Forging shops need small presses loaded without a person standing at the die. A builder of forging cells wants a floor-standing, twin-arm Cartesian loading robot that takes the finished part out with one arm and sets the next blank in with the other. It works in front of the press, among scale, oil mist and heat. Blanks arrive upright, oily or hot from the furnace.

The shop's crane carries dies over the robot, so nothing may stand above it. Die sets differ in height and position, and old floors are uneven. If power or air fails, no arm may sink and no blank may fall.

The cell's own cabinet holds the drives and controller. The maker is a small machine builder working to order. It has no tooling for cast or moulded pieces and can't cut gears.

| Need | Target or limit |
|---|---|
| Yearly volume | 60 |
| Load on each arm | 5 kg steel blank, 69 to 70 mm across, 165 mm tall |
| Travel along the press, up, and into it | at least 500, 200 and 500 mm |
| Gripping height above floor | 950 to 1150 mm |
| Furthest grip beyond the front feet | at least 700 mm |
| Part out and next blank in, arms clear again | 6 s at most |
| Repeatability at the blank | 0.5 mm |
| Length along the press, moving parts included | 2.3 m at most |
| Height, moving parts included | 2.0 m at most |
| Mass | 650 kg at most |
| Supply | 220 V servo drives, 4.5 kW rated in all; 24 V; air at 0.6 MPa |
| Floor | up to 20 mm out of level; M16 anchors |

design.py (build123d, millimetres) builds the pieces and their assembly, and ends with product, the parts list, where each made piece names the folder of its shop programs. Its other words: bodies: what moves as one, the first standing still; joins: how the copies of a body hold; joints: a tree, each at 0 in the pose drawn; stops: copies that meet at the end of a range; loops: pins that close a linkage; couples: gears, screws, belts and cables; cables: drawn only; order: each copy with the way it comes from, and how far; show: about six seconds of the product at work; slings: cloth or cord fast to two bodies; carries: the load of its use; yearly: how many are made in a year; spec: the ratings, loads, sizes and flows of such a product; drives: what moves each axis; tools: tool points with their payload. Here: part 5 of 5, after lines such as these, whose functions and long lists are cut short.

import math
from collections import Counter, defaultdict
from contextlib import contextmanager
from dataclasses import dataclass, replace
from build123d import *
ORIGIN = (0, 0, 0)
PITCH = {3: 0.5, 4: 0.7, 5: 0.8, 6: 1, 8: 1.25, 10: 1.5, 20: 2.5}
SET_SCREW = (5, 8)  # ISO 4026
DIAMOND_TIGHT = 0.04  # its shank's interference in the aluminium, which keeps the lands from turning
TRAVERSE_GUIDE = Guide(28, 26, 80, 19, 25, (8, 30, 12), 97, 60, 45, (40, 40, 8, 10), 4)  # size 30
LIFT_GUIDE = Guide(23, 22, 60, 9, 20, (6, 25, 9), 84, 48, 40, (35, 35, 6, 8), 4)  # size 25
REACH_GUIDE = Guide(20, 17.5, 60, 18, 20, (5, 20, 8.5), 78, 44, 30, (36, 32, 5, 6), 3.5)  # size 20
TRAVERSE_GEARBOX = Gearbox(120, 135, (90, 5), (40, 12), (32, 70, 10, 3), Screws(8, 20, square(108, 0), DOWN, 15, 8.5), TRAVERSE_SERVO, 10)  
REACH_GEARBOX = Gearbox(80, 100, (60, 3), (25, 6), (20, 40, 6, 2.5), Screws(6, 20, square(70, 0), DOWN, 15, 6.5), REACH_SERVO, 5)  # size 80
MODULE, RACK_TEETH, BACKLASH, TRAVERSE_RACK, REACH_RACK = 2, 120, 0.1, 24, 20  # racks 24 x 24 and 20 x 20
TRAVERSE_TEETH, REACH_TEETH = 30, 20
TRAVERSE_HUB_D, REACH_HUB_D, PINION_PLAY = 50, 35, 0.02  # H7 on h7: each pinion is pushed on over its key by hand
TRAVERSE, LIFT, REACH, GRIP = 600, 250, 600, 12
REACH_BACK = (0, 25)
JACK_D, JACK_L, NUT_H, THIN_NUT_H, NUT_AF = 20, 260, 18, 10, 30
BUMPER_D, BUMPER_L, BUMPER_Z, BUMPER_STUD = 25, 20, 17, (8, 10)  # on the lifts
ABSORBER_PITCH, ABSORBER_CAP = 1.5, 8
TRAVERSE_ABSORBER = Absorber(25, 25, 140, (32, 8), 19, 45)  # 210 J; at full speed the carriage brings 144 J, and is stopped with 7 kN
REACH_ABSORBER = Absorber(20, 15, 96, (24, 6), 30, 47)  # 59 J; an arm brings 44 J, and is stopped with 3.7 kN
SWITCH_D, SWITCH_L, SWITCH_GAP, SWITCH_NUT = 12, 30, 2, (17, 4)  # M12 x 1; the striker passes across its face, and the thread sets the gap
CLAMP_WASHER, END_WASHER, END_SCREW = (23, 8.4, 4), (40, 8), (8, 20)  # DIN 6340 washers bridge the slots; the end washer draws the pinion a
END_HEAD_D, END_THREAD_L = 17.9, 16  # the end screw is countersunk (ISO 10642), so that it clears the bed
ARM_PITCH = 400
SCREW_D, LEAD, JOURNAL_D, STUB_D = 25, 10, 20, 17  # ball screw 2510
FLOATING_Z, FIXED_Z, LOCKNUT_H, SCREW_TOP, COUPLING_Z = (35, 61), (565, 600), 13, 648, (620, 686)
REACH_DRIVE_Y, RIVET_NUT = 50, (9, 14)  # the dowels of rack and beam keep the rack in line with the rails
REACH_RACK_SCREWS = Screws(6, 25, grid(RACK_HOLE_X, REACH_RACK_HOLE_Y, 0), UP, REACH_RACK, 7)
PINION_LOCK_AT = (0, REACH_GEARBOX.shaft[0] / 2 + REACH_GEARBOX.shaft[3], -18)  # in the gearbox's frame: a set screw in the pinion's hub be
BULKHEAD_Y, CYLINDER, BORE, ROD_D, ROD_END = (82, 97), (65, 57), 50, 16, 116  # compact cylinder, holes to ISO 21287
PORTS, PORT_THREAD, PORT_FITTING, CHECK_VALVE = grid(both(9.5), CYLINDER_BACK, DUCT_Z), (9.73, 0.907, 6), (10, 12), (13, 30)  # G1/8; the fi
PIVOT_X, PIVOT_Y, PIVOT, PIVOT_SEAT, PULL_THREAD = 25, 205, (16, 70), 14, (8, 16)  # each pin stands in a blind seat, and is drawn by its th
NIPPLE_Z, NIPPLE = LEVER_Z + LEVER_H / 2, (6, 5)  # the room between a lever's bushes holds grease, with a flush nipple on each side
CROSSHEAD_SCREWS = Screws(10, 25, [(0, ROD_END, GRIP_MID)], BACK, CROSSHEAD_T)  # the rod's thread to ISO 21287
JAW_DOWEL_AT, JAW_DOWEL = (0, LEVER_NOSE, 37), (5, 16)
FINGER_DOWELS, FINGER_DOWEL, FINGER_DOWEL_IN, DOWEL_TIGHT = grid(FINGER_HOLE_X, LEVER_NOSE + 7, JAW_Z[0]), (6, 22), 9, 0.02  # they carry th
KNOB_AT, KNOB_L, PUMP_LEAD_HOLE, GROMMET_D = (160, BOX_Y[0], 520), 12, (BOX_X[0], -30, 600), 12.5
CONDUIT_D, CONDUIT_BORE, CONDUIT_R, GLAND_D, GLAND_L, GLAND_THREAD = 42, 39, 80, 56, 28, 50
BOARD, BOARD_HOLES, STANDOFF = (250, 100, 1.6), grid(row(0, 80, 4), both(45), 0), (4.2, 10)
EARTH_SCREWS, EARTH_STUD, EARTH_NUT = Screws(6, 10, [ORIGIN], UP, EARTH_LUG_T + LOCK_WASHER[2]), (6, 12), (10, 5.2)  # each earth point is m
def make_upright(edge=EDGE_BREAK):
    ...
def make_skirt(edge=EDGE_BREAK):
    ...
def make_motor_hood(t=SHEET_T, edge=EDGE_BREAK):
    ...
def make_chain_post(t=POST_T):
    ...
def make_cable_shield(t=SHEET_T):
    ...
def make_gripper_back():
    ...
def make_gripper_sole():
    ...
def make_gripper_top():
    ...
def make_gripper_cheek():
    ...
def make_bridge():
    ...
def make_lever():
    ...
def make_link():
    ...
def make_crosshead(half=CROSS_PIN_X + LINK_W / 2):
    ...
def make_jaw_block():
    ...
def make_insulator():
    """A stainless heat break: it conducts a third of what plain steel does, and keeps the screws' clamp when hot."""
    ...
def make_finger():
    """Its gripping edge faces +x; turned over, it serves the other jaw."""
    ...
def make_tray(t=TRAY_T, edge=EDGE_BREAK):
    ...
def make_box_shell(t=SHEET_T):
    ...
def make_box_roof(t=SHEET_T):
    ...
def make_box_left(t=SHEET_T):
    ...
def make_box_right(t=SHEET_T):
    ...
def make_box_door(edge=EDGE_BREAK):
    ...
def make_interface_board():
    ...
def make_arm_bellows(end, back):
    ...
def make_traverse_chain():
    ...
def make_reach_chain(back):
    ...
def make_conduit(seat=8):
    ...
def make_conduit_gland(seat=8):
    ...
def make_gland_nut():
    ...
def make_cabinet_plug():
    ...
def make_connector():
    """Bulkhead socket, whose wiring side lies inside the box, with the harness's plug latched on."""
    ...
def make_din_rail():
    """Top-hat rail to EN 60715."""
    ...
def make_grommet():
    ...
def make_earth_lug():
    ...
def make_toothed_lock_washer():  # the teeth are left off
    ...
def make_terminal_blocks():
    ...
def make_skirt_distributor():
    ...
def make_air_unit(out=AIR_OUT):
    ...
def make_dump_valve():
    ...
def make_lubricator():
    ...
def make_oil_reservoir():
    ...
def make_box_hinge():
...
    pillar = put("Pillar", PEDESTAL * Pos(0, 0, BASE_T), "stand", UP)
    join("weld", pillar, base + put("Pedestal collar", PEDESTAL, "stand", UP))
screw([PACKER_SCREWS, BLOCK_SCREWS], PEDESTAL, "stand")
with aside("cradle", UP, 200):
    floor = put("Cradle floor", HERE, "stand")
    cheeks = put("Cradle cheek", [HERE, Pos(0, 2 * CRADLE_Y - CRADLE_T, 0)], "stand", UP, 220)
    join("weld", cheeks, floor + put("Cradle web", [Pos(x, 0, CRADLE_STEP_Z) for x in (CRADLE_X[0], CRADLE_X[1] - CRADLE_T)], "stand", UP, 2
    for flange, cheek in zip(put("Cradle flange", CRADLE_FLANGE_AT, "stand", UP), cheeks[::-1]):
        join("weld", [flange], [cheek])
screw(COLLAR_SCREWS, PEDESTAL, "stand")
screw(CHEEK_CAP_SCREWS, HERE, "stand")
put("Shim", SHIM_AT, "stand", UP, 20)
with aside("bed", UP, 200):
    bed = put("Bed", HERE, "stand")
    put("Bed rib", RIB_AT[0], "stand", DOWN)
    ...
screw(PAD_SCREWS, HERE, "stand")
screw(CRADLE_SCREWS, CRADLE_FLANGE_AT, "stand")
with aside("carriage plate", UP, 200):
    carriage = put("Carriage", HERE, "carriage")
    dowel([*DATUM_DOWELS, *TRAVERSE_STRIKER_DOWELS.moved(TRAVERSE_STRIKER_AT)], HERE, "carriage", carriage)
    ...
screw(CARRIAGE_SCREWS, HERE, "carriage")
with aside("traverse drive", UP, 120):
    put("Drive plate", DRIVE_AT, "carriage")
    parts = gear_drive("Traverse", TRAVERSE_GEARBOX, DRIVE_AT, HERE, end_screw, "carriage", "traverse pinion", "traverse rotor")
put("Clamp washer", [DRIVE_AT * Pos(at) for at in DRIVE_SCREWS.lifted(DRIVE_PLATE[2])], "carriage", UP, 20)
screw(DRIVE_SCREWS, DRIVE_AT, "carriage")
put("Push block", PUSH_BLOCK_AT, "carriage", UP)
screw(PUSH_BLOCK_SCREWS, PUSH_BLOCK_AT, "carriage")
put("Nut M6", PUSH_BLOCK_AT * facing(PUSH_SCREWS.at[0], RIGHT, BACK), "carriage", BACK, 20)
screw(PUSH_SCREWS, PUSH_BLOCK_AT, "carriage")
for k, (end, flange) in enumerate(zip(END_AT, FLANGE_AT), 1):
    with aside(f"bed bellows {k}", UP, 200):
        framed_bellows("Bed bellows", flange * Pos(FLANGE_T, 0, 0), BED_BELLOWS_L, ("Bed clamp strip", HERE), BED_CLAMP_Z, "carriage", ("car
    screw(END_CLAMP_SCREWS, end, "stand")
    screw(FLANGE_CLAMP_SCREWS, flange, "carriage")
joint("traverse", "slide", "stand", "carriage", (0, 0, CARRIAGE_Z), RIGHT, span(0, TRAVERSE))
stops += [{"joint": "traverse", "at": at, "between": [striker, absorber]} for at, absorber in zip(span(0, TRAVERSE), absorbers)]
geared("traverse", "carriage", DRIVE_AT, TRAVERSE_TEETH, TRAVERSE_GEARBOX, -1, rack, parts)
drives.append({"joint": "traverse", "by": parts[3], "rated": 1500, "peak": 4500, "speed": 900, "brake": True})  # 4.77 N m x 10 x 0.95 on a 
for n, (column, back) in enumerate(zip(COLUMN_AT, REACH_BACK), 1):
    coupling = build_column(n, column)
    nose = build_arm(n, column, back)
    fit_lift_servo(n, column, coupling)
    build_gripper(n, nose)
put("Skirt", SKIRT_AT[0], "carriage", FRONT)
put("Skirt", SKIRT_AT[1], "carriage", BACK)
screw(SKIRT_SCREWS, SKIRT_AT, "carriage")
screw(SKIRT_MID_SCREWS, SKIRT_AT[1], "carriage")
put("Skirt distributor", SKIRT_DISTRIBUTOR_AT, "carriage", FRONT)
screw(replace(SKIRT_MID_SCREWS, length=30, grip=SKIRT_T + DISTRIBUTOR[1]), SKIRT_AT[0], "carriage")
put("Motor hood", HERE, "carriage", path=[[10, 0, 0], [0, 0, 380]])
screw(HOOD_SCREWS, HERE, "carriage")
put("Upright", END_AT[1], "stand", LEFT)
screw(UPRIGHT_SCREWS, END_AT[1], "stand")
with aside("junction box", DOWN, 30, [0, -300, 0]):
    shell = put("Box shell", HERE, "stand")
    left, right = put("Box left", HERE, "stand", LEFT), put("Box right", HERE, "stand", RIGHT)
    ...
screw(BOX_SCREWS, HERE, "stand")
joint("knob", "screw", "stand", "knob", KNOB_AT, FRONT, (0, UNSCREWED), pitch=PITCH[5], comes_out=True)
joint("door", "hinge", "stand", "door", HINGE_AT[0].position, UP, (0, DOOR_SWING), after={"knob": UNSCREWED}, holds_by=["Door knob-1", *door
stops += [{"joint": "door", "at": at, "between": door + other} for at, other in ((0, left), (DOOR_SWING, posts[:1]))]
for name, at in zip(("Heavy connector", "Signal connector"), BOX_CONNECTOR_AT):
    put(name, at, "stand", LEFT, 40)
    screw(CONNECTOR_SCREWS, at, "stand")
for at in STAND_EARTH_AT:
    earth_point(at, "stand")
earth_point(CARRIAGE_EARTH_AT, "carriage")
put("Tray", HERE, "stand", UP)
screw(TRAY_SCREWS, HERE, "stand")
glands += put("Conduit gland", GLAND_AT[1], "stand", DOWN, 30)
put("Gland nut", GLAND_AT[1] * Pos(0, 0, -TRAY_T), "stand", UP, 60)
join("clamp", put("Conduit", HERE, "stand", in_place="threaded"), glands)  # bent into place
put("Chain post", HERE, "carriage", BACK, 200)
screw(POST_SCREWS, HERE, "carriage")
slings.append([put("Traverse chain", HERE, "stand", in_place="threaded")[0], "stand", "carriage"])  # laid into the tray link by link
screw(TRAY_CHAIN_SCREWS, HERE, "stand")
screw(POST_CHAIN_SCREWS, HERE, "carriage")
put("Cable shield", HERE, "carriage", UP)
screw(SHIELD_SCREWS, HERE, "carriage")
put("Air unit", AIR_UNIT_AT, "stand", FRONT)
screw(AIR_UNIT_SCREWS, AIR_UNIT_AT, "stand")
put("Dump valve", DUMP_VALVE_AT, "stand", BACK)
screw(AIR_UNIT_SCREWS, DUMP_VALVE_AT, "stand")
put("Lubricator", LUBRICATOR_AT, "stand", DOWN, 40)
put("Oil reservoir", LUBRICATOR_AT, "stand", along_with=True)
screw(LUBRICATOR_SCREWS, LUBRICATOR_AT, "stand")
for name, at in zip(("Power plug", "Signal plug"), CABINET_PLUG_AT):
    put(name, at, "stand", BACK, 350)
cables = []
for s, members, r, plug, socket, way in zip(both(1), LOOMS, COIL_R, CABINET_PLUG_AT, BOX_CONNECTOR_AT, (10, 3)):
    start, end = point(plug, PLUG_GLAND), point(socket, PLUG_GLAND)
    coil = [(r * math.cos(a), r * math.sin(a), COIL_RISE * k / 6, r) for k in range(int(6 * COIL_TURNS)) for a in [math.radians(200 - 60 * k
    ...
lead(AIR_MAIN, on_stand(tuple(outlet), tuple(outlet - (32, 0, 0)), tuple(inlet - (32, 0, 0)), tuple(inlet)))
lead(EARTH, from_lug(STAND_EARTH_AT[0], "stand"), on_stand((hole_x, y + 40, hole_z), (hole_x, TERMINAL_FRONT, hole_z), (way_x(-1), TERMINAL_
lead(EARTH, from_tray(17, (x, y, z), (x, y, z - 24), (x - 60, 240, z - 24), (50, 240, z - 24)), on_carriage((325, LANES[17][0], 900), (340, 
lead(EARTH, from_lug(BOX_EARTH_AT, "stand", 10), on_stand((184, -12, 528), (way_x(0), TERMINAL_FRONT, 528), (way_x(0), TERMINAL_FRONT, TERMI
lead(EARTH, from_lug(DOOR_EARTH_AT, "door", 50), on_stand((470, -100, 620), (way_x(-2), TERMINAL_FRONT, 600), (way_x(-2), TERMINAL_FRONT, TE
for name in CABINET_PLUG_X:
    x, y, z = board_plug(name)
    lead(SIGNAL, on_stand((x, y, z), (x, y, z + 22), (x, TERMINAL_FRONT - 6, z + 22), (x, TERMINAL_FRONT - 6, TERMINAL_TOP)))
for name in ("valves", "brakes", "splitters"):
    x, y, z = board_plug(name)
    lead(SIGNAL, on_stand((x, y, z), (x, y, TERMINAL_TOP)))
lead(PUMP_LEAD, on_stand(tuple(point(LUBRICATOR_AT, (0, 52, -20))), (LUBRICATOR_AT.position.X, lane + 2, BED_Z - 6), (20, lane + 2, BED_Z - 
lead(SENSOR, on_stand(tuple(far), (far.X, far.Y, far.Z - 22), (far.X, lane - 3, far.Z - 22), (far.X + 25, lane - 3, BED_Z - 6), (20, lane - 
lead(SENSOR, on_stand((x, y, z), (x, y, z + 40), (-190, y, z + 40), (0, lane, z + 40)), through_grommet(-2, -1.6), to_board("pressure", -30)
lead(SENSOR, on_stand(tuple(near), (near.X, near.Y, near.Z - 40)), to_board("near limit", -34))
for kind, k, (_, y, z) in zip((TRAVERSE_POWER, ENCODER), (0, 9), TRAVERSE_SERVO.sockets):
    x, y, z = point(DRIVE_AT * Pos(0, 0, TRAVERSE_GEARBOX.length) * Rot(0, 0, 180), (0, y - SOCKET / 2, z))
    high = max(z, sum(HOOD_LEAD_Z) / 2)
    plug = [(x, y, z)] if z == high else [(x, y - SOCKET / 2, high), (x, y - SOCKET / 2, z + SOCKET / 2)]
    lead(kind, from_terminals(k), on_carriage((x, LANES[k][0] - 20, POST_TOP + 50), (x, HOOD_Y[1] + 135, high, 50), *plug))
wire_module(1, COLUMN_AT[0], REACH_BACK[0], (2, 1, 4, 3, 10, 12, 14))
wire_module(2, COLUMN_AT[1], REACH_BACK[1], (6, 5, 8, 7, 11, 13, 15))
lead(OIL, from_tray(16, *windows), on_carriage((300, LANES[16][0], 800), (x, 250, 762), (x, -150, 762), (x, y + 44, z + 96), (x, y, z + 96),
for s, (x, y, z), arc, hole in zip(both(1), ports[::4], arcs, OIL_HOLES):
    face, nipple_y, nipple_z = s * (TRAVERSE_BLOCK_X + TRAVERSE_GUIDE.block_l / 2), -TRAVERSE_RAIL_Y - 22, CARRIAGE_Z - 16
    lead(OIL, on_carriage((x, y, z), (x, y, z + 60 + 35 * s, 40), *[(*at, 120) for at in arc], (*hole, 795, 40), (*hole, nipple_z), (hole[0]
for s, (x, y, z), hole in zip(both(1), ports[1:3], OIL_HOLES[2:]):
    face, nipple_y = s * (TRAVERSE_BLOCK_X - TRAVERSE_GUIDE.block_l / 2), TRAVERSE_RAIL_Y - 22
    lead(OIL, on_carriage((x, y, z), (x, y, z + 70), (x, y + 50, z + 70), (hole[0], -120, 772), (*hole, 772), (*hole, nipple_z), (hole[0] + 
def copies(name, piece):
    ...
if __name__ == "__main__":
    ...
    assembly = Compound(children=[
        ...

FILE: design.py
        *copies("Crosshead", make_crosshead()),  # Crosshead
        *copies("Gripper sole", make_gripper_sole()),  # Gripper sole
        *copies("Lever", make_lever()),  # Lever
        *copies("Grease nipple", make_grease_nipple()),  # Grease nipple
        *copies("Jaw dowel", make_dowel(*JAW_DOWEL)),  # Jaw dowel
        *copies("Jaw block", make_jaw_block()),  # Jaw block
        *copies("Finger dowel", make_dowel(*FINGER_DOWEL)),  # Finger dowel
        *copies("Insulator", make_insulator()),  # Insulator
        *copies("Finger", make_finger()),  # Finger
        *copies("Link", make_link()),  # Link
        *copies("Link bush", make_link_bush()),  # Link bush
        *copies("Shoulder screw", make_shoulder_screw()),  # Shoulder screw
        *copies("Pivot pin", make_pivot_pin()),  # Pivot pin
        *copies("Bridge", make_bridge()),  # Bridge
        *copies("Set screw", make_set_screw()),  # Set screw
        *copies("Gripper top", make_gripper_top()),  # Gripper top
        *copies("Gripper back", make_gripper_back()),  # Gripper back
        *copies("Gripper cheek", make_gripper_cheek()),  # Gripper cheek
        *copies("Front bellows B", make_arm_bellows(0, REACH_BACK[1])),  # Front bellows B
        *copies("Rear bellows B", make_arm_bellows(1, REACH_BACK[1])),  # Rear bellows B
        *copies("Reach chain B", make_reach_chain(REACH_BACK[1])),  # Reach chain B
        *copies("Skirt", make_skirt()),  # Skirt
        *copies("Skirt distributor", make_skirt_distributor()),  # Skirt distributor
        *copies("Motor hood", make_motor_hood()),  # Motor hood
        *copies("Upright", make_upright()),  # Upright
        *copies("Box shell", make_box_shell()),  # Box shell
        *copies("Box left", make_box_left()),  # Box left
        *copies("Box right", make_box_right()),  # Box right
        *copies("Box roof", make_box_roof()),  # Box roof
        *copies("Box hinge", make_box_hinge()),  # Box hinge
        *copies("Standoff", make_standoff()),  # Standoff
        *copies("Clinch nut M5", make_clinch_nut(5)),  # Clinch nut M5
        *copies("Clinch nut M4", make_clinch_nut(4)),  # Clinch nut M4
        *copies("Earth stud", make_earth_stud()),  # Earth stud
        *copies("Earth lug", make_earth_lug()),  # Earth lug
        *copies("Toothed lock washer", make_toothed_lock_washer()),  # Toothed lock washer
        *copies("Nut M6", make_nut(EARTH_STUD[0], *EARTH_NUT)),  # Nut M6
        *copies("Interface board", make_interface_board()),  # Interface board
        *copies("DIN rail", make_din_rail()),  # DIN rail
        *copies("Terminal blocks", make_terminal_blocks()),  # Terminal blocks
        *copies("Grommet", make_grommet()),  # Grommet
        *copies("Conduit gland", make_conduit_gland()),  # Conduit gland
        *copies("Gland nut", make_gland_nut()),  # Gland nut
        *copies("Box door", make_box_door()),  # Box door
        *copies("Door hinge", make_door_hinge()),  # Door hinge
        *copies("Door knob", make_door_knob()),  # Door knob
        *copies("Heavy connector", make_connector()),  # Heavy connector
        *copies("Signal connector", make_connector()),  # Signal connector
        *copies("Power plug", make_cabinet_plug()),  # Power plug
        *copies("Signal plug", make_cabinet_plug()),  # Signal plug
        *copies("Tray", make_tray()),  # Tray
        *copies("Conduit", make_conduit()),  # Conduit
        *copies("Chain post", make_chain_post()),  # Chain post
        *copies("Traverse chain", make_traverse_chain()),  # Traverse chain
        *copies("Cable shield", make_cable_shield()),  # Cable shield
        *copies("Air unit", make_air_unit()),  # Air unit
        *copies("Dump valve", make_dump_valve()),  # Dump valve
        *copies("Lubricator", make_lubricator()),  # Lubricator
        *copies("Oil reservoir", make_oil_reservoir()),  # Oil reservoir
        *copies("Dowel 6x14", make_dowel(6, 14)),  # Dowel 6x14
        *copies("Dowel 8x20", make_dowel(8, 20)),  # Dowel 8x20
        *copies("Dowel 10x24", make_dowel(10, 24)),  # Dowel 10x24
        *copies("Dowel 12x30", make_dowel(12, 30)),  # Dowel 12x30
        *copies("Diamond pin 6x14", make_diamond_pin(6, 14)),  # Diamond pin 6x14
        *copies("Diamond pin 8x20", make_diamond_pin(8, 20)),  # Diamond pin 8x20
        *copies("Diamond pin 10x24", make_diamond_pin(10, 24)),  # Diamond pin 10x24
        *copies("Diamond pin 12x30", make_diamond_pin(12, 30)),  # Diamond pin 12x30
        *copies("Screw M3x6", make_screw(3, 6)),  # Screw M3x6
        *copies("Screw M4x10", make_screw(4, 10)),  # Screw M4x10
        *copies("Screw M4x16", make_screw(4, 16)),  # Screw M4x16
        *copies("Screw M4x22", make_screw(4, 22)),  # Screw M4x22
        *copies("Screw M5x6", make_screw(5, 6)),  # Screw M5x6
        *copies("Screw M5x8", make_screw(5, 8)),  # Screw M5x8
        *copies("Screw M5x10", make_screw(5, 10)),  # Screw M5x10
        *copies("Screw M5x12", make_screw(5, 12)),  # Screw M5x12
        *copies("Screw M5x20", make_screw(5, 20)),  # Screw M5x20
        *copies("Screw M5x25", make_screw(5, 25)),  # Screw M5x25
        *copies("Screw M5x30", make_screw(5, 30)),  # Screw M5x30
        *copies("Screw M5x45", make_screw(5, 45)),  # Screw M5x45
        *copies("Screw M5x55", make_screw(5, 55)),  # Screw M5x55
        *copies("Screw M6x10", make_screw(6, 10)),  # Screw M6x10
        *copies("Screw M6x12", make_screw(6, 12)),  # Screw M6x12
        *copies("Screw M6x16", make_screw(6, 16)),  # Screw M6x16
        *copies("Screw M6x20", make_screw(6, 20)),  # Screw M6x20
        *copies("Screw M6x25", make_screw(6, 25)),  # Screw M6x25
        *copies("Screw M6x30", make_screw(6, 30)),  # Screw M6x30
        *copies("Screw M6x35", make_screw(6, 35)),  # Screw M6x35
        *copies("Screw M6x45", make_screw(6, 45)),  # Screw M6x45
        *copies("Screw M6x70", make_screw(6, 70)),  # Screw M6x70
        *copies("Screw M8x16", make_screw(8, 16)),  # Screw M8x16
        *copies("Screw M8x20", make_screw(8, 20)),  # Screw M8x20
        *copies("Screw M8x22", make_screw(8, 22)),  # Screw M8x22
        *copies("Screw M8x25", make_screw(8, 25)),  # Screw M8x25
        *copies("Screw M8x30", make_screw(8, 30)),  # Screw M8x30
        *copies("Screw M8x35", make_screw(8, 35)),  # Screw M8x35
        *copies("Screw M8x40", make_screw(8, 40)),  # Screw M8x40
        *copies("Screw M8x55", make_screw(8, 55)),  # Screw M8x55
        *copies("Screw M10x12", make_screw(10, 12)),  # Screw M10x12
        *copies("Screw M10x25", make_screw(10, 25)),  # Screw M10x25
        *copies("Screw M10x30", make_screw(10, 30)),  # Screw M10x30
        *copies("Screw M10x35", make_screw(10, 35)),  # Screw M10x35
        *copies("Screw M10x45", make_screw(10, 45)),  # Screw M10x45
    ])

STEEL, ALU, STAINLESS, PAINT = "mild steel S235", "aluminium 6061-T6", "stainless steel 304", "#302a2f paint"
MADE = [  # material, finish, pieces
    (STEEL, PAINT, ["Post", "Stub post", "Long tube", "Long filler", "Filler", "Cross tube", "Post cap", "Brace", "Corner plate", "Long lug", "Short lug", "Pedestal block", "Block cap", "Packer",
                    "Portal pad", "Lock block", "Lock plate", "Corner foot", "Foot", "Long foot", "Pedestal base", "Pillar", "Pedestal collar", "Chain post"]),
    (STEEL, "#62625c paint", ["Cradle floor", "Cradle cheek", "Cradle web", "Cradle flange", "Bed rib", "Tray arm"]),
    (STEEL, "zinc steel", ["Rack bar", "Stop block", "Traverse stop", "Reach stop", "Striker", "Traverse striker", "Push block", "End washer", "Bed clamp strip", "Arm clamp frame",
                           "Chain cleat", "Mast", "Tail bracket", "Cable shield", "Tray"]),
    (ALU, "aluminium", ["Bed", "Upright", "Carriage", "Drive plate", "Spine", "Nut housing", "Column top", "Column front", "Column back", "Column foot", "Guard bar", "Riser", "Saddle back", "Saddle shelf",
                        "Saddle side", "Saddle roof", "Arm plate", "Beam", "Beam plug", "Arm end", "Bulkhead", "Gripper sole", "Gripper top", "Gripper back", "Gripper cheek", "Bridge"]),
    (ALU, "#36393c paint", ["Bed end", "Far bed end"]),
    (STAINLESS, "stainless steel", ["Carriage flange", "Column cover", "Column guard", "Saddle end", "Skirt", "Motor hood", "Shim", "Insulator"]),
    ("steel DC01", "#aaa69c paint", ["Box shell", "Box roof", "Box left", "Box right", "Box door"]),
    ("steel C45", "blackened steel", ["Crosshead", "Lever", "Link"]),
    ("steel C45", "zinc steel", ["Jaw block"]),
    ("phosphor bronze", "bronze", ["Bush"]),
    ("stainless steel 316", "steel", ["Finger"]),
    ("FR4", "green", ["Interface board"]),
]


def bought(name, grams, finish="steel", material="steel", threads=(), **words):
    return {"bought": name, "grams": grams, "finish": finish, "material": material, **({"threads": list(threads)} if threads else {}), **words}


def thread(d, a, b, pitch=None, male=True):
    return [{"male": male, "d": d, "pitch": pitch or PITCH[d], "from": list(a), "to": list(b)}]


def guide_set(axis, g, size, rail_grams, block_grams):
    name = f"profile rail guide, size {size}, {g.length} long, with sealed blocks"
    return {f"{axis} rail": bought(name, rail_grams), f"{axis} block": bought(name, block_grams, threads=g.block_screws().threads(g.block_holes[3]))}


def servo_set(axis, name, stator_grams, rotor_grams):
    return {f"{axis} servo": bought(name, stator_grams, "#1d2633 paint", "aluminium"), f"{axis} servo rotor": bought(name, rotor_grams)}


def gear_set(axis, g, teeth, grams, bearings, shaft_threads=(), hub_threads=()):
    box, rack = f"planetary gearbox {g.d}, {g.ratio}:1, with clamp hub and {bearings}", f"rack and pinion set, module {MODULE}, {teeth} teeth, hardened and ground"
    return {f"{axis} gearbox": bought(box, grams[0], "aluminium", threads=g.screws.threads(18) + g.servo.screws.moved(Pos(0, 0, g.length))[0].threads(18)),
            f"{axis} gearbox output": bought(box, grams[1], threads=shaft_threads), f"{axis} gearbox input": bought(box, grams[2]),
            f"{axis} pinion": bought(rack, grams[3], "blackened steel", threads=hub_threads), f"{axis} rack": bought(rack, grams[4], "blackened steel")}


def absorber_set(axis, a, joules, grams, nut_grams):
    size = f"M{a.d} x {ABSORBER_PITCH}"
    body, nut = thread(a.d, (a.stroke + ABSORBER_CAP, 0, a.z), (a.length, 0, a.z), ABSORBER_PITCH), thread(a.d, ORIGIN, (0, 0, a.nut[1]), ABSORBER_PITCH, False)
    return {f"{axis} absorber": bought(f"hydraulic shock absorber {size}, stroke {a.stroke}, {joules} J", grams, "blackened steel", threads=body),
            f"{axis} absorber nut": bought(f"lock nut {size}", nut_grams, "blackened steel", threads=nut)}


def bellows_piece(size, grams, cloth="PU-coated fabric", frames="PVC", finish="black fabric"):
    return bought(f"pleated way cover {size}, {cloth} with {frames} stiffeners and end flanges", grams, finish, "fabric")


def chain_piece(size, grams):
    return bought(f"closed cable chain {size} with end brackets and strain-relief combs", grams, "#1b1c1e plastic", "PA6", flexible=True)


BALL_SCREW, FIXED, FLOATING = "ball screw 2510 C5 with flanged nut and wipers", "screw support BK20, paired angular-contact bearings 7004", "screw support BF20, deep-groove bearing 6004"
AIR_CYLINDER, PUMP = f"compact air cylinder, {BORE} bore, {GRIP} stroke, rear ports, with analogue piston sensor 24 V", "electric lubricator 24 V 18 W, 0.5 l"
POWER_CONTACTS, SIGNAL_CONTACTS = "4 contacts 40 A and 18 of 16 A", "72 contacts 10 A"
BOUGHT = {
    **guide_set("Traverse", TRAVERSE_GUIDE, 30, 6650, 880), **guide_set("Lift", LIFT_GUIDE, 25, 1670, 510), **guide_set("Reach", REACH_GUIDE, 20, 2340, 300),
    **servo_set("Traverse", "AC servo motor 1.5 kW 220 V 8.2 A, 3000 rpm, 24 V brake of 8 N m, thermal sensor, 17-bit absolute encoder", 4300, 1700),
    **servo_set("Lift", "AC servo motor 750 W 220 V 4.2 A, 3000 rpm, 24 V brake of 3.2 N m, thermal sensor, 17-bit absolute encoder", 2700, 1000),
    **servo_set("Reach", "short AC servo motor 750 W 220 V 4.2 A, 3000 rpm, 24 V brake of 3.2 N m, thermal sensor, 17-bit absolute encoder", 2500, 900),
    **gear_set("Traverse", TRAVERSE_GEARBOX, TRAVERSE_TEETH, (4800, 2100, 500, 700, 3000), "taper-roller output bearings for 9 kN",
               thread(END_SCREW[0], (0, 0, -TRAVERSE_GEARBOX.shaft[1]), (0, 0, END_THREAD_L - TRAVERSE_GEARBOX.shaft[1]), male=False)),
    **gear_set("Reach", REACH_GEARBOX, REACH_TEETH, (1400, 550, 250, 170, 2050), "output bearings for 2.5 kN",
               hub_threads=thread(SET_SCREW[0], (0, REACH_HUB_D / 2, PINION_LOCK_AT[2]), PINION_LOCK_AT, male=False)),
    **absorber_set("Traverse", TRAVERSE_ABSORBER, 210, 340, 25), **absorber_set("Reach", REACH_ABSORBER, 59, 150, 9),
    "Ball screw": bought(BALL_SCREW, 2050, threads=thread(JOURNAL_D, (0, 0, FIXED_Z[1] + LOCKNUT_H + 2), (0, 0, FIXED_Z[1] - 2), 1)), "Ball nut": bought(BALL_SCREW, 620),
    "Fixed support": bought(FIXED, 950, "blackened steel"), "Fixed bearings": bought(FIXED, 140), "Floating support": bought(FLOATING, 700, "blackened steel"), "Floating bearing": bought(FLOATING, 80),
    "Locknut": bought("precision locknut M20 x 1", 55, "blackened steel", threads=thread(JOURNAL_D, (0, 0, FIXED_Z[1]), (0, 0, FIXED_Z[1] + LOCKNUT_H), 1, False)),
    "Coupling": bought("clamp coupling 40 x 66, bores 17 and 19, 17 N m", 160, "aluminium", "aluminium"),
    "Bumper": bought("polyurethane bumper 25 x 20 with M8 stud", 20, "black rubber", "TPU", thread(BUMPER_STUD[0], (BUMPER_L + BUMPER_STUD[1], 0, BUMPER_Z), (BUMPER_L, 0, BUMPER_Z))),
    "Limit switch": bought("inductive proximity sensor M12 x 30, 24 V PNP, normally closed, range 4 on all metals", 15, "nickel", "brass", thread(SWITCH_D, (0, 0, -SWITCH_L), ORIGIN, 1)),
    "Switch nut": bought("sensor lock nut M12 x 1", 4, "nickel", "brass", thread(SWITCH_D, ORIGIN, (0, 0, SWITCH_NUT[1]), 1, False)),
    "Cylinder": bought(AIR_CYLINDER, 450, "aluminium", "aluminium", thread(PORT_THREAD[0], PORTS[1], Vector(PORTS[1]) + (0, PORT_THREAD[2] + 2, 0), PORT_THREAD[1], False)),
    "Piston": bought(AIR_CYLINDER, 140, threads=CROSSHEAD_SCREWS.threads(16)),
    "Shoulder screw": bought("shoulder screw ISO 7379 8 x 10, M6", 11, "blackened steel", threads=thread(6, (0, 0, -11), ORIGIN)),
    "Check valve": bought("pilot-operated check valve G1/8 with push-in ports and manual release", 25, "nickel", "brass", thread(PORT_THREAD[0], (0, 0, -PORT_THREAD[2]), ORIGIN, PORT_THREAD[1])),
    "Link bush": bought("PTFE-lined wrapped bush ISO 3547, 8 x 10 x 8", 1.6, "bronze"),
    "Grease nipple": bought("flush grease nipple DIN 3405, M6", 2, "zinc steel", threads=thread(NIPPLE[0], (0, 0, -NIPPLE[1]), ORIGIN)),
    "Rivet nut": bought("blind rivet nut M6, flush rim, grip 4 to 6", 4, "zinc steel", threads=thread(REACH_RACK_SCREWS.d, ORIGIN, (0, 0, -RIVET_NUT[1]), male=False)),
    "Clamp washer": bought("hardened heavy washer DIN 6340, 8.4", 11, "blackened steel"),
    "Bed bellows": bellows_piece("440 x 111", 1100), **{f"Rear bellows {arm}": bellows_piece("156 x 119", 550) for arm in "AB"},
    **{f"Front bellows {arm}": bellows_piece("156 x 119", 720, "aluminised aramid", "glass-epoxy", "#b8bbbe fabric") for arm in "AB"},  # they face hot scale and oil
    "Traverse chain": chain_piece("60 x 100", 3350), "Lift chain": chain_piece("35 x 50", 750), "Reach chain A": chain_piece("30 x 50", 1200), "Reach chain B": chain_piece("30 x 50", 1200),
    "Conduit": bought("corrugated conduit AD42", 190, "black plastic", "PA6", flexible=True),
    "Conduit gland": bought("conduit fitting AD42, M50 x 1.5, with clamping clip", 45, "black plastic", "PA6", thread(GLAND_THREAD, (0, 0, -9), ORIGIN, 1.5)),
    "Gland nut": bought("gland locknut M50 x 1.5", 10, "black plastic", "PA6", thread(GLAND_THREAD, ORIGIN, (0, 0, -6), 1.5, False)),
    **{name: bought(f"heavy-duty connector size 16 B, IP65, {contacts}, bulkhead socket with keyed plug", 650, "#8d8a84 paint", "aluminium")
       for name, contacts in (("Heavy connector", POWER_CONTACTS), ("Signal connector", SIGNAL_CONTACTS))},
    **{name: bought(f"heavy-duty plug size 16 B, IP65, {contacts}, keyed", 400, "#8d8a84 paint", "aluminium") for name, contacts in (("Power plug", POWER_CONTACTS), ("Signal plug", SIGNAL_CONTACTS))},
    "DIN rail": bought("DIN rail 35 x 7.5", 85, "zinc steel"), "Terminal blocks": bought("row of 45 multi-level push-in terminal blocks 32 A, 8 of them PE, with screen clamps, partition and spring clip feet", 750, "grey plastic", "PA6"),
    "Grommet": bought("push-in grommet for a 12.5 hole", 1, "black rubber", "rubber NBR"), "Earth lug": bought("ring terminal M6 for 4 mm2", 2, "tin", "copper"),
    "Toothed lock washer": bought("toothed lock washer DIN 6798 A, M6", 0.4, "zinc steel"),
    "Splitter box": bought("passive M8 sensor splitter box with keyed sockets", 70, "black plastic", "PA6"),
    "Valve": bought("solenoid valve 5/3, exhausting in the middle, 24 V 2.5 W, with silencers", 160, "#c9cdb8 paint", "aluminium"),
    "Skirt distributor": bought("oil distributor, 5 ports, wall mounted", 420, "#e08a2e paint", "brass"), "Saddle distributor": bought("oil distributor, 5 ports, foot mounted", 420, "brass", "brass"),
    "Air unit": bought("filter-regulator G1/4 with gauge and bracket", 540, "#cfc4b4 paint", "aluminium"),
    "Dump valve": bought("lock-out dump valve 3/2, G1/4, with silencer, bracket and pressure switch 24 V", 420, "#8d8a84 paint", "aluminium"),
    "Lubricator": bought(PUMP, 900, "#56657a plastic", "PA6"), "Oil reservoir": bought(PUMP, 500, "#a8531f plastic", "PC"),
    "Cable tie": bought("cable tie 4.8 x 400", 3, "white plastic", "PA6", flexible=True),
    "Box hinge": bought("weld-on lift-off hinge 8 x 50, pin half", 13, "#aaa69c paint", STEEL), "Door hinge": bought("weld-on lift-off hinge 8 x 50, sleeve half", 9, "#aaa69c paint", STEEL),
    "Door knob": bought("knurled knob screw M5 x 12", 12, "black plastic", threads=thread(5, (0, 0, -KNOB_L), ORIGIN)),
    "Pivot pin": bought("pull dowel ISO 8735, {} x {}, hardened and ground".format(*PIVOT), 104),
    **{name: {"bought": size, "finish": "blackened steel"} for name, size in (("Jack screw", f"ROD M{JACK_D}x{JACK_L}"), ("Nut M20", "ISO4032 M20"), ("Thin nut M20", "ISO4035 M20"))},
    **{name: {"bought": "ISO2338 {}x{}".format(*size)} for name, size in (("Jaw dowel", JAW_DOWEL), ("Finger dowel", FINGER_DOWEL))},

    **{name: {"bought": name.replace("Dowel", "ISO2338")} for name in places if name.startswith("Dowel ")},
    **{f"Diamond pin {d}x{length}": bought(f"diamond locating pin {d} x {length}, shank {d + DIAMOND_TIGHT:g}, hardened and ground", grams) for d, length, grams in ((6, 14, 2.5), (8, 20, 6.4), (10, 24, 12), (12, 30, 22))},
    "End screw": {"bought": "ISO10642 M{}x{}".format(*END_SCREW), "finish": "blackened steel"},
    "Earth stud": {"bought": "STUD M{}x{}".format(*EARTH_STUD)}, "Nut M6": {"bought": "ISO4032 M6"},
    "Set screw": {"bought": "ISO4026 M{}x{}".format(*SET_SCREW)}, "Standoff": {"bought": f"STANDOFF M3x{STANDOFF[1]}"}, "Clinch nut M4": {"bought": "CLINCH M4"}, "Clinch nut M5": {"bought": "CLINCH M5"},
    **{name: {"bought": name.replace("Screw", "ISO4762"), "finish": "blackened steel"} for name in places if name.startswith("Screw M")},
}

product = {
    "name": "Twin-arm Cartesian loading robot",
    "yearly": 60,
    "pieces": {**{name: {"folder": name.lower().replace(" ", "_"), "material": material, "finish": finish} for material, finish, names in MADE for name in names}, **BOUGHT},
    "bodies": dict(bodies),
    "joins": joins,
    "joints": joints,
    "stops": stops,
    "loops": loops,
    "couples": couples,
    "drives": drives,
    "tools": tools,
    "carries": carries,
    "slings": slings,  # bellows and cable chains: each is screwed to two bodies, and pleats or rolls between them without ever coming taut
    "cables": cables,
    "order": order,
    "show": [
        {"move": {"traverse": -ARM_PITCH / 2, "grip 1": GRIP, "lift 1": 40, "reach 2": -120, "lift 2": 40}, "seconds": 0.7},
        {"move": {"reach 1": 220}, "seconds": 0.5},
        {"move": {"lift 1": -90}, "seconds": 0.5},
        {"move": {"grip 1": 0}, "seconds": 0.3},
        {"move": {"lift 1": 50}, "seconds": 0.5},
        {"move": {"reach 1": -145}, "seconds": 0.6},
        {"move": {"traverse": ARM_PITCH / 2}, "seconds": 0.7},
        {"move": {"reach 2": 220 + REACH_BACK[1]}, "seconds": 0.6},
        {"move": {"lift 2": -90}, "seconds": 0.5},
        {"move": {"grip 2": GRIP}, "seconds": 0.3},
        {"move": {"lift 2": 0, "lift 1": 0, "reach 2": 0, "reach 1": 0}, "seconds": 0.7},
        {"move": {"traverse": 0, "grip 2": 0}, "seconds": 0.6},
    ],
    "spec": {"volts": 220, "watts": 4500, "grams": 550000},
}
